Owners of large private and hotel pools want the floor and walls brushed and vacuumed without a cable in the water and without calling anyone in. We make pool equipment and sell it through dealers, who also service it. We need a robotic pool cleaner that carries its own energy, works alone and returns to our wall station to charge.

It lives in chlorinated or salted water and in sun, and meets sand, leaves and coved corners. One person lifts it out by hand or with a pole hook, empties the filter without tools and puts it back. Nothing inside may be driven while that person's hands are in it. A leak must not be the normal end of its life. Dealers need to reach the wearing parts without opening anything watertight.

This is a premium product. Reliability and finish come before the lowest cost, but cost still counts.

| Subject | Target or limit |
|---|---|
| Volume | 1,500 a year |
| Work on one charge | 2 h |
| Electrical power, all drives at rated load | 160 W |
| Depth and protection | 10 m, IP68 |
| Supply, also while charging | 30 V d.c. at most (IEC 60364-7-702) |
| Travel speed on the floor | at least 18 m/min |
| Water through the filter | at least 15 m³/h |
| Debris held | at least 1.5 L, all above 0.6 mm |
| Length x width x height | at most 500 x 460 x 370 mm |
| Mass, drained | at most 24 kg |
| Water shed when lifted out | within 20 s |
| Station (given) | contactless, 8 A; sending coil 78 mm across, centred 132 mm above the floor, in a nose 150 mm wide that stands out 40 mm; works across 20 mm |
| Pole hook (given) | needs an opening of 30 x 22 mm |

---

**What the water decides**

Two demands shape everything: 10 m of depth and a robot that climbs. At 10 m the water presses with 98 kPa, so a lid of about 0.07 m² carries some 7 kN. To climb, the robot must weigh almost nothing in water, yet one person has to lift all of it at the edge. I declare 21 kg, or 206 N. As it leaves the water it also holds an estimated 4.6 L above its filter floor, so handle, cover, latches and chassis must take 251 N for the first seconds; I size them for 255 N. That leaves nothing for a jerk, and 21 kg could fall on a foot, so a safe lift is still missed. All four must be recalculated and load-tested at 4 x 251 N = 1,004 N, as is common for carrying handles, and may grow heavier. To be worked out are the deck under the handle's screws, the ledges on which the latches hook, and the latches' pins in the chassis. The model that follows has neither this nor a battery that dealers can reach with the hull shut; both hold up its release.

The supply limit fixes the battery. Seven lithium cells in series charge to 29.25 V; eight would pass 33 V. A pack of 25.9 V and 13.75 Ah holds 356 Wh, and 160 W for 2 h takes 320 Wh.

**No shaft through the hull**

Four things must be driven outside: two tracks and two pumps. Shaft seals are the obvious way, and a small one. But each would run in sand and chlorine, and one worn lip floods the battery. I drive all four by magnets through closed walls and accept the magnets' cost. Dealers can then change wheels, tracks and impellers with the hull shut.

Each track coupling has twelve magnets of 15 x 8 mm on a circle of 64 mm, and twelve facing them across 9.2 mm of air, wall, water and cup floor. I estimate a pull of 155 N and slip at 4.3 N m. The gearmotor gives 2.5 N m rated and 4 N m peak, and the work should take 1 N m. The pull must not reach the gearbox, so the dry disc runs in its own 6804 bearing. Outside, the flange of the wheel's bush bears on the stub axle's collar: 155 N over 201 mm² is 0.8 MPa.

The pumps use ring magnets, one inside a closed nose on the hull lid and one round it in the impeller. They should slip at 0.4 N m against 0.11 N m of work.

**Tracks, and where the motors fit**

Four bare wheels would be simpler, but they leave the belly open between the axles, and a convex edge grounds it. I choose two rubber tracks over wheels 270 mm apart, steered by their speed difference. Wet rubber on a smooth wheel slips once it slackens, so 132 inner teeth mesh with 60 on each wheel, 30 at a time. At 45 rpm and a radius of 72 mm to the band's middle, the speed is 20.4 m/min. In coved corners the lugs touch first: they reach 90 mm from the axle, the belly tray's lip 88 mm.

Both gearmotors at one end would be tidy, but each with its coupling is 154 mm long. Two in line need 308 mm and the hull is 210 mm wide inside. So I drive diagonally opposite wheels, which also balances the weight.

**Water way and grip on the wall**

One large pump in the middle would sit where the filter must lift out. I put one pump at each end and the filter between them. Water enters under a soft curtain, passes a groove across the belly, rises through two ducts in the hull's waist and fills the basket. It leaves through 0.5 mm mesh and goes out upward. Whether leaves pass the ducts needs a test. The basket holds about 1.75 L (95 x 199 x 93 mm inside).

I expect 17 m³/h in all at 5 kPa. Each outlet narrows to 1,660 mm², so the jets leave at 1.4 m/s and press the robot down with 4.7 kg/s x 1.4 m/s = 6.7 N. With 2 N of weight in water, that holds a wall at a friction of 0.3 before suction helps.

Turning over is the harder case. If the centre of mass lies 3.5 mm under that of buoyancy, the righting moment on a wall is 206 N x 3.5 mm = 0.72 N m. The jets hold with 6.7 N x 135 mm = 0.90 N m. That is why the ballast lies high, on the hull lid, though a low one would feel more natural. Thin plates of 0.45 N correct the trim in a tank. Water 1% denser lifts 2 N more and leaves the robot weightless, so strongly salted pools need ballast of their own.

**The hull and what hangs in it**

The tub and lid are PBT-GF30, mostly 4 mm thick, and ribbed; it stays stiff and takes up little water. Eighteen screws close them on a 3 mm EPDM gasket, which a 0.7 mm bead squeezes by 23% against fixed stops. Depth presses the joint together. The gasket also reaches out as a skirt with a lip on the cover, so the pumps draw through the filter and not past the wheels. Four tongues in it are held shut by suction and drop to drain the robot when it is lifted.

A bent frame of 4 mm zinc-plated steel carries battery, gearmotors and boards. Each pump motor sheds an estimated 12 W. An aluminium plate leads this to the hump's wall and so to the water.

The charging coil is glued behind the front wall at 132 mm height, 17 to 18 mm from the cover's outside. All leads stay inside the hull and cross no moving joint. On the lid, only the pump motors and the cover switch have leads; these are coiled and plug in while the lid lies beside the tub.

**Cover, handle and hands**

Four latches hold the cover. A spring plunger keeps each one shut or open, so one person can open them in turn and then lift with both hands. A magnet in the cover closes a reed switch under the lid; lifting the cover cuts the drive supply without the controller. One stuck reed or shorted FET would defeat this, so hands aren't safe yet: a second switch and FET must be added in series. There is a magnet at each end, so the cover fits either way round. The handle's arch is 63 x 28 mm inside and clears a hook of 30 x 25 mm. Four fingers need some 90 mm, so lifting by hand is missed: the arch must grow and, as the outlets leave no room lengthwise, turn across the robot on a wider deck.

**How the pieces are made**

At 1,500 a year, printed shells would need sealing and finishing one by one, and sheet parts can't give ducts, noses and clips. I mould the plastics: ASA outside for the sun, PP for the filter, PP-GF30 for handle, latches and impellers. Handle and latches need a UV-stabilised grade, and salt and chlorine can pit the 316 steel outside; weathering and soak tests must settle both. Moulding asks for draft everywhere, 0.6 to 1 degree on most walls. Tracks and gasket are compression moulded in EPDM. Flat metal is laser-cut, so it needs no dies, and axles, carriers and coupling discs are turned. Motors, battery, coil, bearings, bushes, magnets and valve are bought.

**Assembly and service**

Stub axles go into the tub first, then the loaded frame, battery, coil and boards. The lid, with its motors, closes the hull, and a relief valve takes the leak tester. Ballast, chassis and belly tray follow, then impellers, filter, cover, wheels and tracks. A user opens only the latches and the filter's lid. A dealer reaches tracks, wheels, brushes and impellers without touching the gasket. Its lip wears on the cover, though, and must become a strip of its own. The battery ages too and lies behind that gasket, which misses the brief. A question to the buyer: may dealers open the hull for a new pack and leak-test it, or must the pack have a sealed case of its own outside it, which takes a plug that stands pool water and a new hull, at more weight and cost?

**Check against the brief**

| Target | Verdict |
|---|---|
| 2 h | met on paper when new: 356 Wh / 160 W = 2.2 h; a pack below 90% misses it and must be changed; ageing to be tested |
| 160 W | to be tested: an estimated 6.2 A x 25.9 V = 161 W, so there is no margin; the main board slows the pumps to keep within 160 W, at a little less flow |
| 10 m, IP68 | not shown: stress and creep of tub and lid at 98 kPa to be calculated; then to be tested on every hull |
| 30 V | met: 29.25 V, with a separate guard at 30 V |
| 18 m/min | met: 20.4 |
| 15 m³/h | to be tested; 17 expected |
| 1.5 L, 0.6 mm | met: 1.75 L, 0.5 mm |
| Size | met: 450 x 418 x 329 mm over the lugs and handle |
| 24 kg | to be weighed: 21 kg declared, not yet added up piece by piece |
| Drained in 20 s | to be tested; about 15 s expected |
| Station, hook | met: about 18 mm, with the nose between the tracks; 30 x 25 mm; finding the station to be tested |
| 1,500 a year, cost | processes chosen for that volume; not costed |

The margins I watch are these:

- **Track coupling:** it slips only 0.3 N m above the motor's peak, by estimate; if it measures less, the motor's current limit must come down.
- **Pump motors:** I count on 0.12 N m of their 0.13 N m, for 0.11 N m of work.
- **Wall grip:** it has a quarter in hand, and the four trim plates move only 1.8 N together.
- **End vents:** the grilles' rear recess runs up into their lowest slot. If it stopped 3.5 mm short, below the slot, air would have to creep through a 0.1 mm gap there, and the lower body would vent mainly through the wheel openings, up to 136 mm. Filling still needs a test.

design.py (build123d, millimetres) builds the pieces and their assembly, and ends with product, the parts list, where each made piece names the folder of its shop programs. Its other words: bodies: what moves as one, the first standing still; joins: how the copies of a body hold; joints: a tree, each at 0 in the pose drawn; after: joints that move first; holds_by: the pair that keeps a setting, or hand, or load; flexible: thin and springy; couples: gears, screws, belts and cables; followers: pushed along until they touch; rolls: how it runs on the floor; cables: drawn only; order: each copy with the way it comes from, and how far; show: about six seconds of the product at work; comes_out: pulls right out; along: threaded on before the wire is fixed; limbs: a latch, tab or flap that bends as part of its piece; carries: the load of its use; yearly: how many are made in a year; spec: the ratings, loads, sizes and flows of such a product; drives: what moves each axis. Part 1 of 3:

FILE: design.py
"""NemH2O robotic pool cleaner: two tracks and two turbines, driven by magnets through a sealed hull."""

import math
from functools import cache

from build123d import *


DRAFT = 1
FINE = 0.6  # least draft: bosses, ribs and deep walls
WALL = 3
FAR = 600  # longer than any piece
WASHER_T, AXLE_WASHER_T, AXLE_WASHER_D = 1.6, 2, 18  # DIN 7349 M4 and DIN 440 M5

# Running gear. Names that end in _Y are distances from the middle plane.
WHEELBASE = 270
AXLE_X, AXLE_Z = WHEELBASE / 2, 90
WHEEL_R, RIM_R = 70, 66.3
WHEEL_Y, TEETH_Y, DRUM_Y, SPIGOT_Y, HUB_Y, DISH_Y, FACE_Y = 132, 144, 151, 159, 172, 182, 190
WHEEL_TEETH, NOTCHES = 60, 16
WHEEL_SCREW_R, DIMPLE = 13.5, (8, 0.4)
WHEEL_TURNS = (84, 24)
BAND, TRACK_STRETCH, TRACK_CENTRES = 4, 0.3, WHEELBASE - 4  # moulded 1% short, so that it lies snug
TRACK_IN_Y, TRACK_OUT_Y, LUG_END_Y = 138, 195, 209
GUIDE_Y, GUIDE_W, GUIDE_H = 147.5, 5, 2.8
TRACK_TEETH, TOOTH_ROOT, TOOTH_TIP = 132, 3.2, 2.2  # inboard of the guide rib, 30 in mesh with each wheel: they drive even a slack track
LUGS, LUG_H, LUG_ROOT, LUG_TIP = 48, 16, 6.5, 2.5
AXLE_D, BUSH_D, THRUST_BUSH_L, BUSH_L, BUSH_PLAY = 12, 14, 15, 25, 0.12  # the two bushes fill the hub
FLOAT_Y, FLOAT_END_Y, FLOAT_R, FLOAT_BORE_R = 160, 185, 67, 20  # all floats are rigid EPS of 60 g/L, which gives 0.5% at a depth of 10 m
BOSS_Y, COLLAR_Y, AXLE_END_Y, COLLAR_D, COLLAR_AF = 127, 131, 172.4, 24, 21  # the flats stay outside the bush's flange
STUD_L, STUD_RELIEF, AXLE_TAP_L = 11, (6.2, 2.5), 13

# Top cover: crowned tiers of length, width, corner radius, foot, crown, draft and edge radius
SEAM_Z, BODY_X, BODY_Y = 77, 204, 129
CROWN_R, SHOULDER_Z, SHOULDER_R = 1200, 196, 42
BEAD_W, BEAD_H, SIDE_WALL = 7, 2, 2.5
BAND_TIER = (368, 246, 16, 170, 218, 3, 2.5)
DOME_TIER = (355, 233, 31, 195, 262, 5, 24)
PLINTH_TIER = (280, 109, 54, 245, 267, 2.5, 2.5)
DECK_TIER = (270, 99, 49, 245, 290, 2.5, 3.5)
BUMP_R, BUMP_Z = 49, 132
KEY_R, KEY_Z = 16.5, 72
CUTOUT_R = 46
CHANNEL_Y, CHANNEL_W, CHANNEL_X, CHEEKS = 90, 44, 190, (39.6, 49)  # the chassis's cheeks, inside and outside
POCKET_X, POCKET_DEPTH, KEEPER_DEPTH, LEDGE_Z, NOTCH_Z = 184, 7, 4, 122, 104
VENT_Z, VENT_W, VENT_H = 131, 30, 4  # under the gasket's lip
GRILLE_Z, FIN_Z, FIN_PITCH, FINS = 127.5, 142, 6.6, 6
PIVOT_X, PIVOT_Z, PIN_D, PIN_L = 194, 90, 3, 50  # an ISO 2338 pin
PIN_PLAY, PRESS = 0.2, 0.1  # in the latch's knuckles, and in the chassis's cheeks
# A spring plunger holds each latch shut or open, in one of two dimples; the finger takes 10 N to work it
DETENT_X, DETENT_Z, DETENT_D, DETENT_Y = 196, 99.5, 2.6, 19.5
PLUNGER_D, PLUNGER_L, BALL_D, BALL_STROKE = 5, 13, 3.5, 1
PLUNGER_COLLAR_D, PLUNGER_COLLAR_T, PLUNGER_PRESS = 5.6, 0.9, 0.05  # the collar takes the spring's push into the cheek; the fit only guides
HOOK_PLAY, DECK_VENTS = 0.6, [(0, 17), (36, 17)]
LATCH_X, LATCH_FOOT_Z, LATCH_NECK_Z, LATCH_OPEN, KNUCKLE_Y, KNUCKLE_T = 200.5, 68, 106, 25, 19.4, 3.4
TURBINE_X, OUTLET_D, OUTLET_Z, GUARD_Z, MOUTH_Z = 86, 80, 320, 312, 253
EAR_Z, OUTLET_EARS = 268, [(-33, -33), (-33, 33)]
GUARD_RINGS, SPOKES = (17, 27), 8
CONE_Z, VANE_Z, VANE_R = 305.5, 288, 22  # a cone under the rings leaves 1660 mm2 for the jet, and vanes take out its swirl
KEY_MAGNET, KEY_MAGNET_AT, KEY_MAGNET_Z = (12, 6), (150, 12), 235  # one at each end, so that the cover fits either way round
HANDLE_X, HANDLE_T, HANDLE_W, HANDLE_FOOT_Z, HANDLE_SPRING_Z, HANDLE_Z = 41, 9.5, 22, 289, 301, 329
HANDLE_SCREW_X, HANDLE_SEAT_Z, HANDLE_SOLE = HANDLE_X - HANDLE_T / 2, 285, 2.3
GATE_ROOM = (6, 1.5)  # in the sole, over the stub of the cover's sprue

# Chassis, base tray and side panels
CHASSIS_Z, CREASE_Z, CHIN_X, CHASSIS_Y = 34, 68, 197, BODY_Y - BEAD_H
SLOT_Y, SLOT_Z, SLOT_H, PIP_Y, PIP_H = 46, 49, 20, 56, 7
STRIP_X, STRIP_FOOT_X, STRIP_KNEE_Z, STRIP_Z, BELLY_Z = 66, 47, 37, 49, 24
STRIP_VENT_Y, STRIP_VENT_Z, STRIP_VENT_W = 142, 43, 18  # a notch at each end lets the air out of a side tray, behind the wheels
PANEL_Y, PANEL_X, PANEL_Z, PANEL_ARC_R = 127.5, 81, 152, 76
PANEL_SCREWS = [(-40, 64), (40, 64)]
TRAY_X, TRAY_Y, TRAY_LIP_Z, TRAY_FLAT_X = 198, 123, 29, 180
INTAKE, INTAKE_Z = (68, 212), 33
DUCT, DUCT_Y, DUCT_Z, DUCT_WALL = (62, 26), 86, 152.5, 2.5
TRAY_SCREWS = [(-140, -60), (-140, 60), (-70, 0), (70, 0), (140, -60), (140, 60)]
BRUSH_X, BRUSH_TIP_X, BRUSH_FOOT, BRUSH_T = 168, 180, 22, 3
FIN_T, FIN_BITE = 1.2, 0.5  # the floor bends the fins up by their bite; one that catches folds back
BRUSH_PAIRS, BRUSH_PITCH, FIN_W, FIN_SLIT = 4, 60, 15, 2  # leaves pass between the pairs
CURTAIN_Z, CURTAIN_T = 10, 1.5  # a soft curtain round the intake: the water comes in under it at 0.8 m/s on all sides
BAR_X, CURTAIN_BAR_X, BAR, BAR_SCREWS = 155, 46, (16, 232, 2), (-102, -34, 34, 102)

# Sealed hull
HULL_X, HULL_Y, HULL_WALL, HULL_DRAFT = 182, 109, 4, 0.75
WAIST_X, WAIST_Y, BULGE_X, BULGE_Y = 44, 60, 190, 44
FLOOR_RIB = (2.4, 9)
TUB_Z, RIM_Z, FLANGE_W, FLANGE_T, RIM_T = 37, 140, 8, 4.4, 3.8
GASKET_T, SEAL_H, SEAL_INSETS = 3, 0.7, (-1, 1.4)  # a narrow bead squeezes the gasket by 23%, for 300 N a screw
LIP_Z, LIP_T, LIP_BITE, LIP_ROOT = 135, 1, 0.4, 1.4  # the gasket's lip hangs against the cover, and the suction presses it on
BLEEDS = [(0, 119), (189, 118), (189, -118)]  # these let out the air under the gasket's skirt
# Four tongues in the skirt lie under windows in the lid's deck: the suction holds them shut, and they drop to drain the cover when the robot is lifted out
DRAIN_X, DRAIN_Y, DRAIN, TONGUE, TONGUE_SLIT = 19, 108, (24, 6), (28, 10, 1.2), 1
LID_Z = RIM_Z + GASKET_T
LID_TOP_Z = LID_Z + FLANGE_T
HULL_EARS = [(x * s, 115 * t, 90 * t) for x in (56, 98, 172) for s in (-1, 1) for t in (-1, 1)]  # x, y, way out of the wall
HULL_EARS += [(188 * s, 58 * t, 90 - 90 * s) for s in (-1, 1) for t in (-1, 1)] + [(0, 66 * t, 90 * t) for t in (-1, 1)]
ROOT_Y, AXLE_BOSS_R, PAD_W, PAD_WALL = 108.4, 19.5, 70, 4.4  # the wall is thicker behind each axle's boss, and bears a landing of 25 g
HUMP_X, HUMP_END_X, HUMP_Y, HUMP_Z = 55, 171, 105, 232
GUIDE_T, GUIDE_PLAY, GUIDE_Z, GUIDE_TOP_Z = 3.4, 0.6, 162, 221  # tapered ribs on the lid lead the filter and the cover home
VALVE_AT, VALVE_D, SWITCH_AT, SWITCH = (-147, 10), 12, (144, 12), (23, 14, 6)
COIL_NOSE_R, COIL_NOSE_X = 45, 191.5
NOSE_D, NOSE_WALL, NOSE_Z, NOSE_BOSS_Z = 27, 2.2, 276, 285.5
# Trim: 2 N heavy in water, level, and with the centre of mass only 3.5 under that of buoyancy, so that the jets can hold it on a wall.
# The plates lie on the lid, twice as many at the rear against the coil's weight. A thin plate of 0.45 N on each stack is added or left off in a tank.
BALLAST, BALLAST_X, BALLAST_Y, BALLAST_PITCH, BALLAST_LAYERS, TRIM_T = (88, 50, 5), 112, 68, 56, (1, 2), 1.5

# Track drive. N48 magnets with poles in turn: across 9.2 they pull 155 N and slip at 4.3 N m; the work takes 1 N m.
MAGNETS, MAGNET_R, MAGNET_D, MAGNET_H = 12, 32, 15, 8
CUP_Y, CUP_FLOOR, CUP_R, CUP_BORE_R = 110.2, 1, 43, 21
NEST_Y, POTTING_Y = CUP_Y + CUP_FLOOR + 2.6, 128  # the wet magnets and their ring are cast in epoxy
RING_Y, RING = CUP_Y + CUP_FLOOR + MAGNET_H, (80, 49, 3)
UPRIGHT_Y, HOUSING_Y, HOUSING_END_Y, DISC_Y, DISC_FACE_Y, POCKET_Y = 70, 74, 86, 91, 97, 94
BEARING_Y, BEARING, PILOT_L = 76.5, (20, 32, 7), 6  # the gearbox's pilot ends 0.5 short of the bearing
DISC_D, DISC_SHOULDER_D, DISC_HUB_Y = 82, 23.4, 73
CIRCLIP_D, CIRCLIP_T = 19, 1.2  # DIN 471 groove for a shaft of 20
GEARBOX_D, GEARBOX_L, GEARMOTOR_L, GEARBOX_PCD, SHAFT_D, KEY_W, KEY_TOP = 52, 64, 122, 40, 12, 4, 7.5  # DIN 6885 key
GEAR_RATIO, WHEEL_RPM = 64, 45

# Turbine. It turns anticlockwise seen from above and takes 0.11 N m; its ring magnets slip at 0.4 N m.
# The two lift 17 m3/h at 5 kPa. Their jets leave at 1.4 m/s and press the robot down with 6.7 N; on a flat face the intake's suction adds as much.
TURBINE_RPM, ROTOR_R = 3200, 11
MOTOR_D, MOTOR_L, MOTOR_Z, MOTOR_PCD, MOTOR_PILOT, MOTOR_SHAFT = 42, 60, 212, 32, 22, 5
PLATE, PLATE_SCREWS = (40, 82, 2), [(x, y) for x in (-12, 12) for y in (-34, 34)]
# The plate's wing leads the motor's 12 W through a gap pad and the hump's wall to the water that leaves the filter: the motor runs 30 K over it.
# Some 25 W more warm the air in the hull, by 10 K.
WING, WING_BEND_R, GAP_PAD, PAD_SQUEEZE = (160, 60), 2, (156, 52, 1.5), 0.4
CARRIER_D, CARRIER_SEAT_D, CARRIER_Z, CARRIER_BORE_L, SET_SCREW_Z = 16, 13.94, 219, 19, 228
TURBINE_RING_Z, TURBINE_RING_H, INNER_RING, OUTER_RING = 252, 18, (20, 14), (36, 30)
IMPELLER_R, IMPELLER_HUB_R, IMPELLER_BORE, IMPELLER_Z, IMPELLER_TOP_Z = 35.5, 20.5, 8, 250, 299
BLADES, BLADE_Z, BLADE_RISE, BLADE_T, BLADE_EDGE = 3, 264, 3.6, 2, 0.8
BLADE_SECTIONS = ((17, 5), (37, 10))  # radius, half chord
STUB_D, STUB_PLAY, STUB_GRIP, STUB_Z, STUB_TOP_Z = 6, 0.08, 0.05, 276.5, 303  # the seat is knurled
THRUST_D, THRUST_Z = 12, 287  # the collar on which the impeller's bush runs
CLIP_Z, CLIP_GROOVE = 299.5, (4, 0.75)  # DIN 6799 groove for a clip of 4

# Filter
FILTER, FILTER_TOP_Z, FILTER_WALL = (100, 204), 248, 2
WINDOW, WINDOW_Z, WINDOW_PITCH, LID_WINDOW = (55, 70), 203, 62, (76, 55)
MESH_T, FLAP_T, PEG_Y, PEG_X, PEG_D = 0.5, 1.5, 66, 18, 3
CLIP_W, CLIP_T, CLIP_L, BARB_W, BARB = 18, 1.4, 17, 10, 0.8  # two clips on the lid hook into opposite outer windows of the basket, and so pass beside the impellers

# Frame and electrics
FRAME_Z, FRAME_T, FRAME_BEND_R = 53, 4, 4.5
DECK_Z = FRAME_Z + FRAME_T
FRAME_SCREWS = [(62, -80), (62, 80), (150, -78), (98, 45)]  # front bay; the rear bay is the same, turned
BATTERY, PAD_GAP, SIDE_PAD_Z = (136, 98, 70), 2, 88
STRAP_W, STRAP_T, STRAP_BEND_R, STRAP_SCREW_X, STRAP_HOLE = 22, 1.5, 2.5, 80, 4.5
POST_H = 70
BOARD, BOARD_X, MOTOR_BOARD_Y, SIDE_BOARD_Y, BOARD_T = (98, 90), 122, -47, 44, 1.6  # the side boards pass the coupling discs by 2
BOARD_Z = DECK_Z + POST_H
MOTOR_BOARD_HOLES = [(-44, -39), (45, -39), (-44, 26), (45, 39)]
SIDE_BOARD_HOLES = [(-44, -26), (45, -39), (-44, 39), (45, 10)]
BOARD_NOTCH = (17, 13)  # lets the battery strap out between the boards
COIL_D, COIL_T = 78, 10
SENSOR_Z, BEACON_Y, WATER_SENSOR_Y = 120, 14, -22  # on the rear wall, which falls dry as soon as it leaves the water
VOLTS = 25.9
# Sockets, from the middle of their boards
MOTOR_SOCKETS = {"power": (4, 36), "link": (-18, 14), "track": (22, -36.5), "turbine": (-22, -36.5)}
CHARGING_SOCKETS = {"coil": (32, -30), "battery": (-24, 14), "front power": (4, -30), "rear power": (-12, -11), "control": (-9, -22),
                    "thermistor": (-41, 2), "cover": (-20, 39)}
MAIN_SOCKETS = {"supply": (-16, -20), "front link": (-16, -9), "rear link": (2, -35), "water": (34, -10), "beacon": (30, -32)}
XH_PINS = (7, 5, 4, 3, 2)  # on one board, plugs that fit each other have the same pin-out
# Connectors: length, width and height of the socket, and the height with its plug
CONNECTORS = {"XT30": (10.2, 5.2, 10.6, 17.5), "XT60": (15.5, 8.1, 15.5, 24), "Micro-Fit": (15.6, 7.4, 9.9, 17.5),
              **{f"XH{pins}": (2.5 * pins + 2.4, 5.8, 7, 9.8) for pins in XH_PINS}}
POWER_PINS = {"XT30": (1.8, 5), "XT60": (4.5, 7.2)}  # hole and pitch
KINDS = {"power": "XT30", "coil": "XT30", "front power": "XT30", "rear power": "XT30", "battery": "XT60", "track": "Micro-Fit", "turbine": "Micro-Fit",
         "control": "XH7", "supply": "XH7", "link": "XH4", "front link": "XH4", "rear link": "XH4", "beacon": "XH5", "water": "XH3", "cover": "XH3", "thermistor": "XH2"}
LANE_Z = 134.5  # where leads pass between the battery and the lid's saddle


def tan(degrees):
    return math.tan(math.radians(degrees))


def level(z, down=False):
    return Plane((0, 0, z), x_dir=(1, 0, 0), z_dir=(0, 0, -1 if down else 1))


def end_plane(x, back=False):
    """Faces along +x, or back; its own x runs across the robot, its own y is the height."""
    s = -1 if back else 1
    return Plane((x, 0, 0), x_dir=(0, s, 0), z_dir=(s, 0, 0))


def both_ends(spots):
    return [(s * x, s * y) for s in (1, -1) for x, y in spots]


def drafted(outline, plane, height, draft):
    """The outline, full size on the plane, narrowing as it leaves it."""
    with BuildPart() as prism:
        extrude(outline, amount=height, taper=draft)
    return plane * prism.part


def plan(length, width, radius=0, at=(0, 0)):
    with BuildSketch() as outline:
        with Locations(at):
            RectangleRounded(length, width, radius) if radius else Rectangle(length, width)
    return outline.sketch


def block(length, width, z0, z1, draft=FINE, radius=0, at=(0, 0)):
    """Full size at z0, narrowing toward z1."""
    return Pos(*at) * drafted(plan(length, width, radius), level(z0, z1 < z0), abs(z1 - z0), draft)


def post(d, z0, z1, draft=FINE):
    """A boss or hole of diameter d at z0; it widens toward z1, or narrows if the draft is negative."""
    height = abs(z1 - z0)
    if not draft:
        return Solid.make_cylinder(d / 2, height, level(z0, z1 < z0))
    return Solid.make_cone(d / 2, d / 2 + height * tan(draft), height, level(z0, z1 < z0))


def turned(points):
    """A body of revolution about z through (radius, z)."""
    with BuildPart() as body:
        with BuildSketch(Plane.XZ):
            Polygon(*points, align=None)
        revolve(axis=Axis.Z)
    return body.part


def across(points, width, y=0):
    """A side profile through (x, z), drawn out across the robot."""
    with BuildPart() as body:
        with BuildSketch(Plane.XZ.offset(-y)):
            Polygon(*points, align=None)
        extrude(amount=width / 2, both=True)
    return body.part


def rib(points, thickness=GUIDE_T):
    """A rib through (x, z) that thins from its foot."""
    heights = [z for _, z in points]
    return across(points, FAR) & block(FAR, thickness, min(heights), max(heights))


def ring(outer, inner, z0, z1):
    return turned([(inner / 2, z0), (outer / 2, z0), (outer / 2, z1), (inner / 2, z1)])


TURN = Rot(0, 0, 180)
ENDS = [Location(), TURN]
FLANKS = [Rot(0, 0, 90), Rot(0, 0, -90)]
CHANNELS = [end * Pos(0, y, 0) for end in ENDS for y in (-CHANNEL_Y, CHANNEL_Y)]
PLUNGERS = [end * Pos(DETENT_X, s * (CHANNEL_Y + DETENT_Y), DETENT_Z) * Rot(-90 * s, 0, 0) for end in ENDS for s in (-1, 1)]  # in the outer cheeks
DRAINS = [end * Pos(DRAIN_X, y) for end in ENDS for y in (-DRAIN_Y, DRAIN_Y)]
BARS = [end * Pos(x, 0) for x in (BAR_X, CURTAIN_BAR_X) for end in ENDS]
# Along an axle z points outward. The first of each pair is on the left, the second on the right.
DRIVES = [end * Pos(AXLE_X, 0, AXLE_Z) * Rot(-90, 0, 0) for end in ENDS]
IDLERS = [end * Pos(-AXLE_X, 0, AXLE_Z) * Rot(-90, 0, 0) for end in ENDS]
SIDES = [end * Rot(90, 0, 0) for end in ENDS[::-1]]
TURBINES = [end * Pos(TURBINE_X, 0, 0) for end in ENDS]
BOARDS = {"Motor board-1": (Pos(BOARD_X, MOTOR_BOARD_Y, BOARD_Z), MOTOR_SOCKETS), "Motor board-2": (TURN * Pos(BOARD_X, MOTOR_BOARD_Y, BOARD_Z), MOTOR_SOCKETS),
          "Charging board-1": (Pos(BOARD_X, SIDE_BOARD_Y, BOARD_Z), CHARGING_SOCKETS), "Main board-1": (TURN * Pos(BOARD_X, SIDE_BOARD_Y, BOARD_Z), MAIN_SOCKETS)}


def sockets(kind):
    """Board and place of each socket of a kind."""
    return [(name, board * Pos(*at, BOARD_T)) for name, (board, spots) in BOARDS.items() for use, at in spots.items() if KINDS[use] == kind]


# ---------------------------------------------------------------- top cover


@cache
def shoulder(inset, foot=SEAM_Z):
    """The lower body's side view, drawn out across the robot."""
    half = BODY_X - inset + (SEAM_Z - foot) * tan(DRAFT)
    with BuildPart() as body:
        with BuildSketch(Plane.XZ) as side:
            with Locations((0, foot)):
                Trapezoid(2 * half, 200, 90 - DRAFT, align=(Align.CENTER, Align.MIN))
            with Locations((0, SHOULDER_Z - CROWN_R)):
                Circle(CROWN_R - inset, mode=Mode.INTERSECT)
            fillet(side.vertices().filter_by(lambda v: v.Y > SEAM_Z + 10 and abs(v.X) > 10), SHOULDER_R - inset)
        extrude(amount=FAR / 2, both=True)
    return body.part


def flanks(inset):
    """All that lies between the cover's two drafted sides."""
    return block(FAR, 2 * (BODY_Y - inset + 10 * tan(DRAFT)), SEAM_Z - 10, SEAM_Z + 150, DRAFT)


@cache
def tier(sizes, inset):
    length, width, corner, foot, crown, draft, edge = sizes
    with BuildPart() as body:
        add(block(length - 2 * inset, width - 2 * inset, foot - inset, crown + 5, draft, corner - inset))
        with Locations((0, 0, crown - CROWN_R)):
            Cylinder(CROWN_R - inset, FAR, rotation=(90, 0, 0), mode=Mode.INTERSECT)
        if edge > inset + 1:
            fillet(body.faces().sort_by(Axis.Z)[-1].edges(), edge - inset)
    return body.part


@cache
def bump(inset):
    """The round housing at an end, in front of coil or beacon receiver."""
    face = BODY_X - inset - 0.3 - (BUMP_Z - SEAM_Z) * tan(DRAFT)
    with BuildPart() as body:
        with Locations(Pos(face, 0, BUMP_Z) * Rot(0, 90 - DRAFT, 0)):
            add(post(2 * (BUMP_R - inset), 0, -40, 0))
        fillet(body.faces().sort_by(Axis.X)[-1].edges(), 5 - inset)
    return body.part


@cache
def cover_form(inset, side_inset):
    """The cover as a full body; with an inset, the room in it, which is open below."""
    with BuildPart() as body:
        add(shoulder(inset, SEAM_Z - inset))
        add(flanks(side_inset), mode=Mode.INTERSECT)
        if not inset:
            fillet(body.edges().filter_by(lambda e: abs(e.center().Y) > 100 and e.center().Z > SEAM_Z + 1), 3)
        with Locations(*ENDS):
            add(bump(inset))
        for sizes in (BAND_TIER, DOME_TIER, PLINTH_TIER, DECK_TIER):
            add(tier(sizes, inset))
    return body.part


@cache
def side_recess():
    """What lies inside the bead, on both sides."""
    with BuildPart() as recess:
        add(shoulder(BEAD_W, SEAM_Z - 5))
        add(flanks(BEAD_H), mode=Mode.SUBTRACT)
        with Locations(*FLANKS):  # a lead-in on the rim, for passing the side panels
            add(across([(CHASSIS_Y - 1.6, SEAM_Z - 5), (CHASSIS_Y - 1.6, SEAM_Z), (CHASSIS_Y + 0.4, SEAM_Z + 7), (CHASSIS_Y + 0.4, SEAM_Z - 5)], WHEELBASE))
    return recess.part


@cache
def cover_pocket(grow):
    """The pocket for a grille, with the ledge below it on which the latch hooks."""
    with BuildPart() as pocket:
        add(block(40, CHANNEL_W + 2 * grow + 0.6, 190, NOTCH_Z - (0 if grow else 1), at=(POCKET_X - grow + 20, 0)))
        add(shoulder(POCKET_DEPTH + grow), mode=Mode.SUBTRACT)
        add(shoulder(KEEPER_DEPTH + grow) & block(FAR, FAR, SEAM_Z, LEDGE_Z - grow, 0), mode=Mode.SUBTRACT)
    return pocket.part


@cache
def cover_notches():
    """Openings that run out at the cover's rim: for the latches, the axles and the chassis's keys."""
    splay = 25 * tan(3)
    with BuildPart() as notches:
        with Locations(*CHANNELS):
            add(block(24, CHANNEL_W, SEAM_Z - 1, NOTCH_Z, at=(BODY_X - 8, 0)))
        for y in (-CHASSIS_Y, CHASSIS_Y):
            with BuildSketch(Plane.XZ.offset(y)):
                with GridLocations(WHEELBASE, 0, 2, 1):
                    with Locations((0, AXLE_Z)):
                        Circle(CUTOUT_R)
                        Polygon((-CUTOUT_R - splay, -15), (CUTOUT_R + splay, -15), (CUTOUT_R - 0.1, 3), (0.1 - CUTOUT_R, 3), align=None)
                with Locations((0, SEAM_Z - 1)):
                    Rectangle(FAR, 100, align=(Align.CENTER, Align.MAX), mode=Mode.SUBTRACT)
            extrude(amount=8, both=True)
        for x in (-BODY_X, BODY_X):
            with Locations((x, 0, KEY_Z)):
                Cylinder(KEY_R, 14, rotation=(0, 90, 0))
    return notches.part


def vent():
    return drafted(plan(VENT_W + 1, VENT_H + 1, 2, (0, VENT_Z)), end_plane(BODY_X + 20, back=True), 36, DRAFT)


@cache
def make_top_cover():
    with BuildPart() as room:
        add(cover_form(WALL, BEAD_H + SIDE_WALL))
        with Locations(*CHANNELS):
            add(cover_pocket(SIDE_WALL), mode=Mode.SUBTRACT)
        # pads and ribs that spread the handle's load
        with GridLocations(2 * HANDLE_SCREW_X, 0, 2, 1):
            add(block(16, 16, HANDLE_FOOT_Z, HANDLE_SEAT_Z, DRAFT, 3), mode=Mode.SUBTRACT)
        with GridLocations(2 * HANDLE_SCREW_X - 20, 0, 2, 1):
            add(block(2, DECK_TIER[1] - 4, HANDLE_FOOT_Z, HANDLE_FOOT_Z - 13), mode=Mode.SUBTRACT)
        # bosses for the outlet collars
        with Locations(*TURBINES), Locations(*OUTLET_EARS):
            add(post(6, EAR_Z + WALL, HANDLE_FOOT_Z), mode=Mode.SUBTRACT)
            add(post(2.35, EAR_Z + WALL, HANDLE_SEAT_Z + 1, -FINE))
        # ribs that hold the filter down
        with GridLocations(0, 2 * WINDOW_PITCH, 1, 2):
            add(block(96, 2, DOME_TIER[4] - 1, FILTER_TOP_Z + FILTER_WALL + 1), mode=Mode.SUBTRACT)
        # sockets for the magnets that close the cover switch
        with Locations(*both_ends([KEY_MAGNET_AT])):
            add(post(KEY_MAGNET[0] + 3.6, KEY_MAGNET_Z, DOME_TIER[4]), mode=Mode.SUBTRACT)
            add(post(KEY_MAGNET[0] + 0.3, KEY_MAGNET_Z, KEY_MAGNET_Z + KEY_MAGNET[1], -FINE))
            add(post(KEY_MAGNET[0] - 1.5, KEY_MAGNET_Z, KEY_MAGNET_Z + 13, -FINE))
    with BuildPart() as cover:
        add(cover_form(0, 0))
        add(side_recess(), mode=Mode.SUBTRACT)
        with Locations(*CHANNELS):
            add(cover_pocket(0), mode=Mode.SUBTRACT)
        add(room.part, mode=Mode.SUBTRACT)
        add(cover_notches(), mode=Mode.SUBTRACT)
        with Locations(*CHANNELS):
            add(vent(), mode=Mode.SUBTRACT)
        with Locations(*both_ends(DECK_VENTS)):  # these let the air out from under the deck
            add(post(3, HANDLE_SEAT_Z, HANDLE_FOOT_Z + 2), mode=Mode.SUBTRACT)
        with Locations(*TURBINES):
            add(post(OUTLET_D + 0.4, EAR_Z, OUTLET_Z, DRAFT / 10), mode=Mode.SUBTRACT)
        add(block(2 * HANDLE_X + 1, HANDLE_W + 1, HANDLE_FOOT_Z + 2, HANDLE_FOOT_Z, DRAFT), mode=Mode.SUBTRACT)
        with GridLocations(2 * HANDLE_SCREW_X, 0, 2, 1):
            add(post(4.5, HANDLE_FOOT_Z + 1, HANDLE_SEAT_Z - 1), mode=Mode.SUBTRACT)
    return cover.part


def grille_air_way():
    """From the cover's vent up into the grille's lowest slot."""
    return across([(BODY_X - 9, VENT_Z - 2), (BODY_X - 5.8, VENT_Z - 2), (BODY_X - 4.6, FIN_Z + 3), (BODY_X - 9, FIN_Z + 3.2)], VENT_W + 1)


@cache
def make_grille():
    root = POCKET_X + 0.2
    with BuildPart() as grille:
        add(drafted(plan(CHANNEL_W - 1, 50, 0, (0, GRILLE_Z + 25)), end_plane(root), 22, DRAFT))
        add(shoulder(0), mode=Mode.INTERSECT)
        add(shoulder(POCKET_DEPTH - 0.1), mode=Mode.SUBTRACT)
        # the underside slopes in, to leave room for the latch's hook
        add(across([(BODY_X - 4.8, GRILLE_Z), (BODY_X + 2, GRILLE_Z), (BODY_X + 2, FIN_Z + 8)], FAR), mode=Mode.SUBTRACT)
        with BuildPart(mode=Mode.SUBTRACT):
            for k in range(FINS - 1):
                z = FIN_Z + (k + 0.5) * FIN_PITCH
                add(across([(POCKET_X + 2.2, z - 1.7), (BODY_X + 2, z - 2.1), (BODY_X + 2, z + 2.1), (POCKET_X + 2.2, z + 1.7)], FAR))
            add(shoulder(POCKET_DEPTH - 1.9), mode=Mode.SUBTRACT)
        for k in range(2):
            add(drafted(plan(VENT_W, 2.4, 0, (0, FIN_Z + (k + 0.5) * FIN_PITCH)), end_plane(root), 22, 0), mode=Mode.SUBTRACT)
        add(grille_air_way(), mode=Mode.SUBTRACT)
    return grille.part


def channel_back(z):
    """The wall behind a latch."""
    return CHANNEL_X - 0.5 + (NOTCH_Z - z) * tan(FINE)


def dimples():
    """The plunger's seats in a latch's left knuckle, shut and open; z points out of the knuckle."""
    return [Pos(PIVOT_X, KNUCKLE_Y, PIVOT_Z) * Rot(0, -angle, 0) * Pos(DETENT_X - PIVOT_X, 0, DETENT_Z - PIVOT_Z) * Rot(-90, 0, 0) for angle in (0, LATCH_OPEN)]


@cache
def make_latch():
    top, hook_x, hook_z = LEDGE_Z + 5.4, BODY_X - POCKET_DEPTH, LEDGE_Z + HOOK_PLAY
    heel = channel_back(PIVOT_Z + 12) + 0.15 - PIVOT_X
    with BuildPart() as latch:
        with BuildSketch(end_plane(LATCH_X)) as face:
            with Locations((0, LATCH_NECK_Z + 1)):
                Rectangle(CHANNEL_W - 2, top - LATCH_NECK_Z - 1, align=(Align.CENTER, Align.MIN))
            with Locations((0, LATCH_NECK_Z - 1)):
                Rectangle(CHANNEL_W - 6, LATCH_NECK_Z - 1 - LATCH_FOOT_Z, align=(Align.CENTER, Align.MAX))
            with Locations((0, LATCH_NECK_Z)):
                Rectangle(CHANNEL_W / 2, 4)
            fillet(face.vertices().group_by(Axis.Y)[0], 2.5)
        extrude(amount=WALL)
        with BuildSketch(end_plane(LATCH_X + WALL)):
            with Locations((0, PIVOT_Z + 2)):
                RectangleRounded(20, 28, 2)
        extrude(amount=-0.4, mode=Mode.SUBTRACT)
        # the hook bears outside the pin's line, so the cover's pull draws the latch shut; the cover snaps on over its ramp
        add(across([(hook_x, hook_z), (LATCH_X + 1, hook_z), (LATCH_X + 1, top), (hook_x, top)], CHANNEL_W - 2))
        add(across([(hook_x - 1, hook_z - 0.4), (LATCH_X + 2, top + 1), (hook_x - 1, top + 1)], CHANNEL_W), mode=Mode.SUBTRACT)
        # knuckles for the pin, with heels that stop the latch when the cover is off
        with BuildPart():
            with BuildSketch(Plane.XZ):
                with Locations((PIVOT_X, PIVOT_Z)):
                    Circle(3.8)
                    Polygon((0, -3.8), (LATCH_X - PIVOT_X, -5), (LATCH_X - PIVOT_X, 12.5), (heel, 12), (heel, 8), (-3.6, 0), align=None)
                    Circle((PIN_D + PIN_PLAY) / 2, mode=Mode.SUBTRACT)
            extrude(amount=KNUCKLE_Y, both=True)
            add(drafted(plan(2 * (KNUCKLE_Y - KNUCKLE_T), 40, 0, (0, PIVOT_Z)), end_plane(LATCH_X, back=True), 13, -DRAFT), mode=Mode.SUBTRACT)
            seats = [spot * turned([(0, 0), (DETENT_D / 2, 0), (0.3, 0.3 - DETENT_D / 2), (0, 0.3 - DETENT_D / 2)]) for spot in dimples()]
            add([*seats, *[seat.mirror(Plane.XZ) for seat in seats]], mode=Mode.SUBTRACT)
    return latch.part


@cache
def make_outlet_collar():
    r, wall = OUTLET_D / 2, 2.4
    lean = lambda z: abs(z - EAR_Z) * tan(FINE)
    with BuildPart() as collar:
        add(turned([(r + 0.2 - lean(MOUTH_Z), MOUTH_Z), (r + 0.2, EAR_Z), (r + 0.2 - lean(OUTLET_Z), OUTLET_Z), (r - wall - 0.5, OUTLET_Z),
                    (r - wall - 0.6, GUARD_Z), (r - wall, MOUTH_Z + 6), (r - 0.9, MOUTH_Z)]))
        # guard: a cap, two rings and the spokes, on a cone
        top, inner, outer = OUTLET_Z - 1, *GUARD_RINGS
        floor = lambda radius: (radius, CONE_Z + 2.3 + (radius - 8.4) * (GUARD_Z - CONE_Z) / (outer - 7.3))
        add(turned([(0, top - 2), (6, top - 2), (6.2, CONE_Z), (8.4, CONE_Z), (outer + 1.1, GUARD_Z), (outer + 0.9, top), (outer - 0.9, top), floor(outer - 1.1), floor(inner + 1.1),
                    (inner + 0.9, top), (inner - 0.9, top), floor(inner - 1.1), floor(8.4), (8.2, top), (0, top)]))
        with PolarLocations(0, SPOKES):
            add(rib([(7.3, CONE_Z + 1), (outer, GUARD_Z), (r - 1.5, GUARD_Z), (r - 1.5, top), (7.3, top)], 2.3))
            add(block(r - 1.5 - VANE_R, 2.3 - 2 * (GUARD_Z - CONE_Z - 1) * tan(FINE), GUARD_Z, VANE_Z, at=((r - 1.5 + VANE_R) / 2, 0)))
        # ears
        with BuildSketch(level(EAR_Z)):
            for x, y in OUTLET_EARS:
                SlotCenterPoint((0.9 * x, 0.9 * y), (x, y), 12)
            Circle(r - 1, mode=Mode.SUBTRACT)
            with Locations(*OUTLET_EARS):
                Circle(1.6, mode=Mode.SUBTRACT)
        extrude(amount=WALL)
    return collar.part


def arch(inset):
    """The handle's bow, seen from the side."""
    inner = HANDLE_T - inset
    with BuildSketch() as bow:
        with BuildLine():
            for depth in (inset, inner):
                x, z = HANDLE_X - depth, HANDLE_Z - depth
                Line((-x, HANDLE_FOOT_Z - 5), (-x, HANDLE_SPRING_Z))
                Line((x, HANDLE_FOOT_Z - 5), (x, HANDLE_SPRING_Z))
                EllipticalCenterArc((0, HANDLE_SPRING_Z), x, z - HANDLE_SPRING_Z, start_angle=0, arc_size=180)
            for s in (-1, 1):
                Line((s * (HANDLE_X - inset), HANDLE_FOOT_Z - 5), (s * (HANDLE_X - inner), HANDLE_FOOT_Z - 5))
        make_face()
    return bow.sketch


@cache
def make_handle():
    half, lean = HANDLE_W / 2, 0.2
    with BuildPart() as handle:
        for s in (-1, 1):
            loft([Plane.XZ * arch(0), Plane.XZ.offset(s * half) * arch(lean)])
        with BuildPart(mode=Mode.SUBTRACT):
            for s in (-1, 1):
                loft([Plane.XZ.offset(s * 1.8) * arch(WALL + lean), Plane.XZ.offset(s * (half + 1)) * arch(WALL)])
            add(block(FAR, FAR, HANDLE_FOOT_Z - 10, HANDLE_FOOT_Z + 2.5, 0), mode=Mode.SUBTRACT)
            add(block(FAR, 8, HANDLE_FOOT_Z, HANDLE_FOOT_Z + 15, 0), mode=Mode.SUBTRACT)
        split(bisect_by=level(HANDLE_FOOT_Z))
        with BuildSketch(end_plane(0)):  # the sole between the feet
            with Locations((0, HANDLE_FOOT_Z)):
                Polygon((-half, 0), (half, 0), (half, HANDLE_SOLE), (0, HANDLE_SOLE + lean), (-half, HANDLE_SOLE), align=None)
        extrude(amount=HANDLE_X - HANDLE_T + 1, both=True)
        add(post(GATE_ROOM[0], HANDLE_FOOT_Z, HANDLE_FOOT_Z + GATE_ROOM[1], -5), mode=Mode.SUBTRACT)
        with GridLocations(2 * HANDLE_SCREW_X, 0, 2, 1):
            add(post(3.5, HANDLE_FOOT_Z, HANDLE_FOOT_Z + 13, -FINE), mode=Mode.SUBTRACT)
    return handle.part


# ---------------------------------------------------------------- chassis, tray, side panels


@cache
def chassis_form(inset):
    top, foot = SEAM_Z + inset, CHASSIS_Z + inset
    lean = (BODY_X - 0.2 - CHIN_X) / (CREASE_Z - CHASSIS_Z)
    half = [(CHIN_X - inset + lean * inset, foot), (BODY_X - inset - 0.2, CREASE_Z), (BODY_X - inset, top)]
    with BuildPart() as body:
        add(across(half + [(-x, z) for x, z in half[::-1]], FAR))
        add(block(FAR, 2 * (CHASSIS_Y - inset), top, foot), mode=Mode.INTERSECT)
        if not inset:
            fillet(body.edges().filter_by(lambda e: CHASSIS_Z + 1 < e.center().Z < SEAM_Z - 1 and abs(e.center().Y) > 100), 3)
    return body.part


@cache
def strip_form(inset, top):
    """The low tray under a side panel, on the left."""
    half = [(STRIP_FOOT_X - inset / 3, BELLY_Z + inset), (STRIP_X - inset - 0.3, STRIP_KNEE_Z + inset / 2), (STRIP_X - inset, top)]
    with BuildPart() as body:
        add(across(half + [(-x, z) for x, z in half[::-1]], FAR))
        fillet(body.edges().filter_by(Axis.Y).filter_by(lambda e: e.center().Z < top - 1), 9 - inset)
        inner, outer = CHASSIS_Y - WALL + inset + 0.3, FACE_Y - inset
        add(block(FAR, outer - inner, top, BELLY_Z - 1, at=(0, (inner + outer) / 2)), mode=Mode.INTERSECT)
    return body.part


def strip_vents():
    """The notches in the rim of the left side tray."""
    with BuildPart() as vents:
        with GridLocations(2 * STRIP_X, 0, 2, 1):
            add(block(10, STRIP_VENT_W, STRIP_VENT_Z, STRIP_Z + 2, -5, at=(0, STRIP_VENT_Y)))
    return vents.part


@cache
def chassis_channel():
    """The channel in which a latch lies; its foot slopes out."""
    with BuildPart() as channel:
        add(block(30, CHEEKS[0], NOTCH_Z, CHASSIS_Z, at=(CHANNEL_X + 14.5, 0)))
        add(across([(CHANNEL_X - 5, 56), (BODY_X + 2, 29), (CHANNEL_X - 5, 29)], FAR), mode=Mode.SUBTRACT)
    return channel.part


def channel_core():
    """Cores the channel's sloping foot from below."""
    return across([(CHANNEL_X - 0.4, CHASSIS_Z), (CHIN_X - 1.5, CHASSIS_Z), (CHIN_X - 1.6, 38.8), (CHANNEL_X - 0.1, 46.2)], CHEEKS[0] - 0.6)


def collar_recesses():
    """Room for the plungers' collars in the outer cheeks, open to the top"""
    width = PLUNGER_COLLAR_D + 0.6
    foot = DETENT_Z - width / 2
    depth = PLUNGER_COLLAR_T + (NOTCH_Z - foot) * tan(FINE)
    return [block(width, 2 * depth, NOTCH_Z, foot, at=(at.position.X, at.position.Y)) for at in PLUNGERS]


def chassis_cutouts():
    """Room for the couplings and axle bosses in the side walls."""
    return [axle * post(2 * CUTOUT_R, CHASSIS_Y - 6, CHASSIS_Y + 2, 0) for axle in DRIVES + IDLERS]


@cache
def chassis_slots():
    """Drain slots and corner windows in the front end."""
    with BuildSketch() as outline:
        with Locations((-SLOT_Y, SLOT_Z), (SLOT_Y, SLOT_Z)):
            SlotOverall(SLOT_H, 3.5, rotation=90)
    corner = [(115.8, 43), (122.8, 57), (115.8, 57)]
    with BuildSketch() as windows:
        Polygon(*corner, align=None)
        mirror(about=Plane.YZ)
    with BuildPart() as slots:
        extrude(end_plane(CHANNEL_X) * (outline.sketch + windows.sketch), amount=60, dir=(1, 0, 0))
    return slots.part


@cache
def make_chassis():
    tower_x = CHANNEL_X - WALL
    with BuildPart() as chassis:
        add(chassis_form(0))
        with Locations(*ENDS):
            add(strip_form(0, STRIP_Z + 1))
            add(block(2 * (STRIP_X + 2), 3, STRIP_Z, SEAM_Z, at=(0, CHASSIS_Y - 1.05)))
        add(chassis_form(WALL), mode=Mode.SUBTRACT)
        with Locations(*ENDS):
            add(strip_form(WALL, STRIP_Z + 2), mode=Mode.SUBTRACT)
            add(strip_vents(), mode=Mode.SUBTRACT)
        with Locations(*SIDES):
            add(panel_form(0), mode=Mode.SUBTRACT)
        # towers that carry the latch pins
        with BuildPart():
            with Locations(*CHANNELS):
                add(block(20, CHEEKS[1], CHASSIS_Z + 1, NOTCH_Z - 0.4, at=(tower_x + 10, 0)))
            add((chassis_form(1) & block(FAR, FAR, 0, SEAM_Z, 0)) + shoulder(WALL + 0.4, SEAM_Z - 1), mode=Mode.INTERSECT)
        with Locations(*CHANNELS):
            add(chassis_channel(), mode=Mode.SUBTRACT)
            add(channel_core(), mode=Mode.SUBTRACT)
            with Locations((PIVOT_X, 0, PIVOT_Z)):
                Cylinder((PIN_D - PRESS) / 2, PIN_L + 4, rotation=(90, 0, 0), mode=Mode.SUBTRACT)
        add(collar_recesses(), mode=Mode.SUBTRACT)
        with Locations(*PLUNGERS):
            add(post(PLUNGER_D - PLUNGER_PRESS, 0, PLUNGER_L, 0), mode=Mode.SUBTRACT)
        with GridLocations(2 * (CHIN_X - 0.6), 2 * PIP_Y, 2, 2):  # pips on the chin
            add(block(4, 2.6, CHASSIS_Z + PIP_H, CHASSIS_Z))
        # half-round keys, and ribs that guide the cover's rim
        with BuildPart():
            with Locations(*ENDS), Locations((BODY_X - WALL / 2 - 0.1, 0, KEY_Z)):
                Cylinder(KEY_R - 0.4, WALL - 0.3, rotation=(0, 90, 0))
            split(bisect_by=level(SEAM_Z - 1))
        with GridLocations(2 * (STRIP_X + 10), 2 * (CHASSIS_Y - 5.2), 2, 2):
            add(block(2.8, 5.6, CHASSIS_Z + 1, SEAM_Z + 9))
        with Locations(*ENDS):
            add(chassis_slots(), mode=Mode.SUBTRACT)
            with Locations((0, (CHASSIS_Y + FACE_Y) / 2)):  # drains the side tray
                add(post(6, BELLY_Z - 1, BELLY_Z + WALL + 1), mode=Mode.SUBTRACT)
        with Locations(*SIDES), Locations(*PANEL_SCREWS):
            add(post(5.5, CHASSIS_Y - 5, CHASSIS_Y + 2, 0), mode=Mode.SUBTRACT)
        add(chassis_cutouts(), mode=Mode.SUBTRACT)
        # openings in the floor for the intake, the screws and for draining
        add(block(INTAKE[0] + 10, INTAKE[1] + 10, CHASSIS_Z + WALL, CHASSIS_Z, DRAFT, 8), mode=Mode.SUBTRACT)
        with Locations(*TRAY_SCREWS):
            add(post(4.8, CHASSIS_Z, CHASSIS_Z + WALL), mode=Mode.SUBTRACT)
        with GridLocations(220, 228, 2, 2):
            add(block(60, 8, CHASSIS_Z + WALL, CHASSIS_Z, DRAFT, 3), mode=Mode.SUBTRACT)
    return chassis.part


@cache
def tray_form(inset):
    half = [(TRAY_FLAT_X - inset / 10, BELLY_Z + inset), (TRAY_X - inset - 0.2, TRAY_LIP_Z + inset * 0.8), (TRAY_X - inset, CHASSIS_Z + inset)]
    with BuildPart() as body:
        add(across(half + [(-x, z) for x, z in half[::-1]], FAR))
        add(block(2 * (TRAY_X - inset) + 2, 2 * (TRAY_Y - inset), CHASSIS_Z + inset, BELLY_Z, DRAFT, 7 - inset), mode=Mode.INTERSECT)
    return body.part


@cache
def intake_form(grow):
    """The water's way: a groove across the underside and two ducts that rise from it."""
    widen = 2 * (DUCT_Z - INTAKE_Z) * tan(FINE) + 2 * grow * DUCT_WALL / WALL - 2 * DUCT_WALL
    with BuildPart() as way:
        add(block(INTAKE[0] + 2 * grow, INTAKE[1] + 2 * grow, BELLY_Z, INTAKE_Z + grow, 3, 6 + grow))
        with GridLocations(0, 2 * DUCT_Y, 1, 2):
            add(block(DUCT[0] + widen, DUCT[1] + widen, INTAKE_Z, DUCT_Z, radius=4 + grow))
        if grow == WALL:  # a lead-in for the gasket and the filter
            chamfer(way.edges().group_by(Axis.Z)[-1], 1)
    return way.part


@cache
def make_base_tray():
    with BuildPart() as tray:
        add(tray_form(0))
        add(tray_form(WALL), mode=Mode.SUBTRACT)
        add(intake_form(WALL))
        add(intake_form(0), mode=Mode.SUBTRACT)
        with Locations(*TRAY_SCREWS):
            add(post(15, CHASSIS_Z, BELLY_Z + 1, 2))
            add(post(9.6, CHASSIS_Z - WALL, BELLY_Z, 2), mode=Mode.SUBTRACT)
            add(post(4.5, CHASSIS_Z, BELLY_Z), mode=Mode.SUBTRACT)
        with Locations(*BARS), Locations(*[(0, y) for y in BAR_SCREWS]):
            add(post(6.4, CHASSIS_Z - 0.3, BELLY_Z + 1))
            add(post(2.4, BELLY_Z, CHASSIS_Z, -FINE), mode=Mode.SUBTRACT)
        with GridLocations(200, 60, 2, 4):  # drain slots
            add(block(5, 36, BELLY_Z, BELLY_Z + WALL, DRAFT, 2), mode=Mode.SUBTRACT)
    return tray.part


def brush_line(aside):
    """Three points of an arc that runs beside the middle line of a fin."""
    x = BRUSH_X - 1.5 + aside
    return (x, BELLY_Z - 1), (x + 3.5, 9 + aside / 2), (BRUSH_TIP_X, FIN_T / 2 - FIN_BITE + aside)


def brush_blade(thickness):
    """The curved section of the brush's fins."""
    with BuildSketch(Plane.XZ) as blade:
        with BuildLine():
            outer, inner = ThreePointArc(*brush_line(thickness / 2)), ThreePointArc(*brush_line(-thickness / 2))
            Line(outer @ 0, inner @ 0)
            Line(outer @ 1, inner @ 1)
        make_face()
    return blade.sketch


@cache
def make_brush_strip():
    with BuildPart() as fin:
        extrude(brush_blade(FIN_T), amount=FIN_W / 2, both=True)
    with BuildPart() as brush:
        add(block(BRUSH_FOOT, BAR[1], BELLY_Z - BRUSH_T, BELLY_Z, 0, at=(BRUSH_X - BRUSH_FOOT / 2, 0)))
        with GridLocations(0, BRUSH_PITCH, 1, BRUSH_PAIRS), GridLocations(0, FIN_W + FIN_SLIT, 1, 2):
            add(fin.part)
        with Locations(*[(BAR_X, y, BELLY_Z) for y in BAR_SCREWS]):
            Hole(1.6, BRUSH_T)
    return brush.part


@cache
def make_intake_curtain():
    foot = BELLY_Z - BRUSH_T
    with BuildPart() as curtain:
        add(block(2 * CURTAIN_BAR_X + BAR[0], BAR[1], foot, BELLY_Z, 0, 3))
        add(block(INTAKE[0] + 2 * CURTAIN_T, INTAKE[1] + 2 * CURTAIN_T, foot, CURTAIN_Z, DRAFT, 6 + CURTAIN_T))
        add(block(*INTAKE, BELLY_Z, CURTAIN_Z, DRAFT, 6), mode=Mode.SUBTRACT)
        with Locations(*[(x, y, BELLY_Z) for x in (-CURTAIN_BAR_X, CURTAIN_BAR_X) for y in BAR_SCREWS]):
            Hole(1.6, BRUSH_T)
    return curtain.part


def bar_outline():
    with BuildSketch() as outline:
        RectangleRounded(BAR[0], BAR[1], 3)
        with Locations(*[(0, y) for y in BAR_SCREWS]):
            Circle(1.7, mode=Mode.SUBTRACT)
    return outline.sketch


def make_brush_bar():
    with BuildPart() as bar:
        extrude(bar_outline(), amount=BAR[2])
    return bar.part


@cache
def panel_outline(inset):
    """The waisted side panel at its root; its own y is the height."""
    grow = (FACE_Y - PANEL_Y) * tan(DRAFT) - inset
    with BuildSketch() as outline:
        half = [(STRIP_X + grow, STRIP_Z - grow), (STRIP_X + grow, AXLE_Z), (PANEL_X + grow, AXLE_Z + 20), (PANEL_X + grow, PANEL_Z + grow)]
        Polygon(*half, *[(-x, z) for x, z in half[::-1]], align=None)
        with Locations((-AXLE_X, AXLE_Z), (AXLE_X, AXLE_Z)):
            Circle(PANEL_ARC_R - grow, mode=Mode.SUBTRACT)
    return outline.sketch


@cache
def panel_form(inset):
    with BuildPart() as body:
        add(drafted(panel_outline(inset), level(PANEL_Y), FACE_Y - PANEL_Y - inset, DRAFT))
        if not inset:
            fillet(body.faces().sort_by(Axis.Z)[-1].edges().filter_by(lambda e: e.length > 50 and e.center().Y > STRIP_Z + 1), 1.2)
    return body.part


@cache
def make_side_panel():
    seat = PANEL_Y - 0.25
    with BuildPart() as panel:
        add(panel_form(0))
        add(panel_form(WALL), mode=Mode.SUBTRACT)
        with Locations(*PANEL_SCREWS):  # bosses for M5 inserts
            add(post(10.5, seat, FACE_Y - 1))
            add(post(6, seat, seat + 11, 0), mode=Mode.SUBTRACT)
            add(post(5.8, seat + 11, FACE_Y - WALL, -FINE), mode=Mode.SUBTRACT)
    return panel.part


@cache
def make_side_float():
    with BuildPart() as foam:
        add(drafted(panel_outline(WALL), level(PANEL_Y), FACE_Y - PANEL_Y - WALL, DRAFT))
        split(bisect_by=level(PANEL_Y + 1))
        with Locations(*PANEL_SCREWS):
            add(post(13, PANEL_Y, FACE_Y), mode=Mode.SUBTRACT)
    return foam.part

def ballast_outline():
    with BuildSketch() as outline:
        RectangleRounded(BALLAST[0], BALLAST[1], 8)
        with GridLocations(BALLAST_PITCH, 0, 2, 1):
            Circle(2.5, mode=Mode.SUBTRACT)
    return outline.sketch


def make_ballast_plate():
    with BuildPart() as plate:
        extrude(ballast_outline(), amount=BALLAST[2])
    return plate.part


def make_trim_plate():
    with BuildPart() as plate:
        extrude(ballast_outline(), amount=TRIM_T)
    return plate.part


# ---------------------------------------------------------------- wheels and tracks


def loop_places(count):
    """Even places on the band's middle line; y points outward."""
    r, half = WHEEL_R + BAND / 2, TRACK_CENTRES / 2
    pitch = 2 * (TRACK_CENTRES + math.pi * r) / count
    for k in range(count // 2):
        s = (k + 0.5) * pitch
        turn = min(max(s - half, 0) / r, math.pi)
        x = min(s, half) + r * math.sin(turn) - max(s - half - math.pi * r, 0)
        for side in (0, 180):
            yield Rot(0, 0, side) * Pos(x, -r * math.cos(turn)) * Rot(0, 0, math.degrees(turn) + 180)


@cache
def make_track():
    tip, root, crest = BAND / 2 + LUG_H, 0.6 - BAND / 2, 0.2 - BAND / 2 - GUIDE_H
    with BuildPart() as lug:
        for y, foot, top, height in ((TRACK_IN_Y + 0.5, LUG_ROOT, LUG_ROOT - 1, 4), (TRACK_IN_Y + 5, LUG_ROOT, LUG_TIP, tip),
                                     (TRACK_OUT_Y, LUG_ROOT, LUG_TIP, tip), (LUG_END_Y, 1.8, 1.2, tip)):
            with BuildSketch(level(y)):
                Polygon((-foot / 2, root), (foot / 2, root), (top / 2, height), (-top / 2, height), align=None)
        loft(ruled=True)
    with BuildPart() as track:
        with BuildSketch(level(TRACK_IN_Y)):
            SlotCenterToCenter(TRACK_CENTRES, 2 * (WHEEL_R + BAND))
            SlotCenterToCenter(TRACK_CENTRES, 2 * (WHEEL_R - TRACK_STRETCH), mode=Mode.SUBTRACT)
        extrude(amount=TRACK_OUT_Y - TRACK_IN_Y)
        with BuildSketch(level(GUIDE_Y)):
            SlotCenterToCenter(TRACK_CENTRES, 2 * WHEEL_R)
            SlotCenterToCenter(TRACK_CENTRES, 2 * (WHEEL_R - GUIDE_H), mode=Mode.SUBTRACT)
        extrude(amount=GUIDE_W / 2, both=True)
        with BuildSketch(level(TRACK_IN_Y)):
            with Locations(*loop_places(TRACK_TEETH)):
                Polygon((-TOOTH_ROOT / 2, root), (-TOOTH_TIP / 2, crest), (TOOTH_TIP / 2, crest), (TOOTH_ROOT / 2, root), align=None)
        extrude(amount=GUIDE_Y - TRACK_IN_Y)
        with Locations(*loop_places(LUGS)):
            add(lug.part)
    return track.part


@cache
def make_wheel():
    web, seat, spigot = WHEEL_Y + WALL, BUSH_D / 2, POTTING_Y + 1
    with BuildPart() as wheel:
        add(turned([(seat + 0.4, WHEEL_Y), (38.3, WHEEL_Y), (38.4, spigot), (40, spigot), (40.3, WHEEL_Y), (RIM_R, WHEEL_Y),
                    (RIM_R - 0.3, SPIGOT_Y), (RIM_R - 2.7, SPIGOT_Y), (RIM_R - 3, web), (10.2, web), (9.8, HUB_Y),
                    (seat + 0.4, HUB_Y), (seat, HUB_Y - 0.5), (seat, WHEEL_Y + 0.5)]))
        with PolarLocations(WHEEL_R - 2.5, WHEEL_TEETH):
            add(block(5, 3.2, WHEEL_Y, TEETH_Y))
        with PolarLocations(37, 6):  # ribs
            add(block(55, 2.2, web - 1, SPIGOT_Y - 2))
        with PolarLocations(WHEEL_SCREW_R, 3):
            add(post(10.5, HUB_Y, web - 1))
            add(post(6, HUB_Y, HUB_Y - 11, 0), mode=Mode.SUBTRACT)
            add(post(5.9, HUB_Y - 11, web, -FINE), mode=Mode.SUBTRACT)
    return wheel.part


def dish(inset):
    """The wheel cover as a full body; with an inset, the room in it."""
    foot, top = DRUM_Y - inset, FACE_Y - inset
    return turned([(0, foot), (WHEEL_R - inset, foot), (WHEEL_R - inset - 0.45, top - 1.5), (WHEEL_R - inset - 1.8, top), (WHEEL_R - inset - 4, top),
                   (50.6 + inset / 2, top - 2.8), (49.8 + inset / 2, top - 4.4), (34, DISH_Y - inset), (0, DISH_Y - inset)])


def dish_notches():
    with BuildPart() as notches:
        with PolarLocations(WHEEL_R - 2, NOTCHES, start_angle=180 / NOTCHES):
            add(block(8, 9, DRUM_Y, DRUM_Y + 7, 3))
    return notches.part


@cache
def make_wheel_cover():
    with BuildPart() as cover:
        add(dish(0))
        add(dish(WALL + 0.2), mode=Mode.SUBTRACT)
        add(dish_notches(), mode=Mode.SUBTRACT)
        add(post(DIMPLE[0], DISH_Y, DISH_Y - DIMPLE[1], -30), mode=Mode.SUBTRACT)
        with PolarLocations(WHEEL_SCREW_R, 3):
            add(post(10, HUB_Y, DISH_Y - 1))
            add(post(10.6, DISH_Y - 1, DISH_Y + 1, 5), mode=Mode.SUBTRACT)
            add(post(5.4, HUB_Y, DISH_Y), mode=Mode.SUBTRACT)
        add(post(AXLE_WASHER_D + 1, HUB_Y, AXLE_END_Y + AXLE_WASHER_T + 0.8, -FINE), mode=Mode.SUBTRACT)  # room for the axle's washer
    return cover.part


def make_wheel_float():
    """It fills the cover, and the wheel's ribs keep it there."""
    lean, foot, face = (FLOAT_END_Y - FLOAT_Y) * tan(DRAFT), SPIGOT_Y - 1.5, DISH_Y - WALL - 0.5
    with BuildPart() as foam:
        add(turned([(FLOAT_BORE_R, FLOAT_Y), (FLOAT_BORE_R + 0.5, foot), (RIM_R - 4, foot), (RIM_R - 3.5, FLOAT_Y), (FLOAT_R, FLOAT_Y), (FLOAT_R - lean, FLOAT_END_Y - 1),
                    (FLOAT_R - 2, FLOAT_END_Y), (34, face), (FLOAT_BORE_R + lean, face)]))
    return foam.part


@cache
def make_magnet_cup():
    with BuildPart() as cup:
        add(turned([(CUP_BORE_R + 0.3, CUP_Y), (CUP_R - 0.3, CUP_Y), (CUP_R, WHEEL_Y), (CUP_R - 2.5, WHEEL_Y), (CUP_R - 2.8, NEST_Y),
                    (CUP_BORE_R + 2.8, NEST_Y), (CUP_BORE_R + 2.5, WHEEL_Y), (CUP_BORE_R, WHEEL_Y)]))
        with PolarLocations(MAGNET_R, MAGNETS):
            add(post(MAGNET_D + 0.15, CUP_Y + CUP_FLOOR, NEST_Y, 0), mode=Mode.SUBTRACT)
    return cup.part


def backing_outline():
    with BuildSketch() as outline:
        Circle(RING[0] / 2)
        Circle(RING[1] / 2, mode=Mode.SUBTRACT)
    return outline.sketch


def make_backing_ring():
    with BuildPart() as backing:
        extrude(backing_outline(), amount=RING[2])
    return backing.part


def make_potting():
    wall = 2.8 - 0.3 * (POTTING_Y - NEST_Y) / (WHEEL_Y - NEST_Y)
    with BuildPart() as resin:
        add(turned([(CUP_BORE_R + 2.8, NEST_Y), (CUP_R - 2.8, NEST_Y), (CUP_R - wall, POTTING_Y), (CUP_BORE_R + wall, POTTING_Y)]))
        add(ring(*RING[:2], RING_Y, RING_Y + RING[2]), mode=Mode.SUBTRACT)
        with PolarLocations(MAGNET_R, MAGNETS):
            add(post(MAGNET_D, NEST_Y, RING_Y + 1, 0), mode=Mode.SUBTRACT)
    return resin.part


@cache
def make_stub_axle():
    r, tip, neck, run_out = (AXLE_D - BUSH_PLAY) / 2, BOSS_Y - STUD_L, STUD_RELIEF[0] / 2, BOSS_Y - STUD_RELIEF[1]
    with BuildPart() as axle:
        add(turned([(0, tip), (3.2, tip), (4, tip + 0.8), (4, run_out), (neck, run_out), (neck, BOSS_Y), (COLLAR_D / 2, BOSS_Y), (COLLAR_D / 2, COLLAR_Y),
                    (r, COLLAR_Y), (r, AXLE_END_Y - 0.5), (r - 0.5, AXLE_END_Y), (0, AXLE_END_Y)]))
        with GridLocations(0, COLLAR_AF + 10, 1, 2):  # spanner flats
            add(block(30, 10, BOSS_Y - 1, COLLAR_Y + 1, 0), mode=Mode.SUBTRACT)
        add(post(5, AXLE_END_Y, AXLE_END_Y - AXLE_TAP_L, 0), mode=Mode.SUBTRACT)
        add(post(4.2, AXLE_END_Y, AXLE_END_Y - AXLE_TAP_L - 3, 0), mode=Mode.SUBTRACT)
    return axle.part


# ---------------------------------------------------------------- sealed hull


@cache
def hull_outline(inset):
    quarter = [(BULGE_X, BULGE_Y), (HULL_X, BULGE_Y + BULGE_X - HULL_X), (HULL_X, HULL_Y), (WAIST_X, HULL_Y), (WAIST_X, WAIST_Y)]
    half = quarter + [(-x, y) for x, y in quarter[::-1]]
    with BuildSketch() as outline:
        Polygon(*half, *[(-x, -y) for x, y in half], align=None)
        corners = outline.vertices()
        fillet([v for v in corners if abs(v.Y) > WAIST_Y + 1], 7)
        fillet([v for v in outline.vertices() if abs(v.Y) < WAIST_Y + 1], 11)
        if inset:
            offset(amount=-inset)
    return outline.sketch


@cache
def tub_form(inset):
    return drafted(hull_outline(inset), level(RIM_Z, True), RIM_Z - TUB_Z - inset, HULL_DRAFT)


def ears():
    return [Pos(x, y) * Rot(0, 0, way) for x, y, way in HULL_EARS]
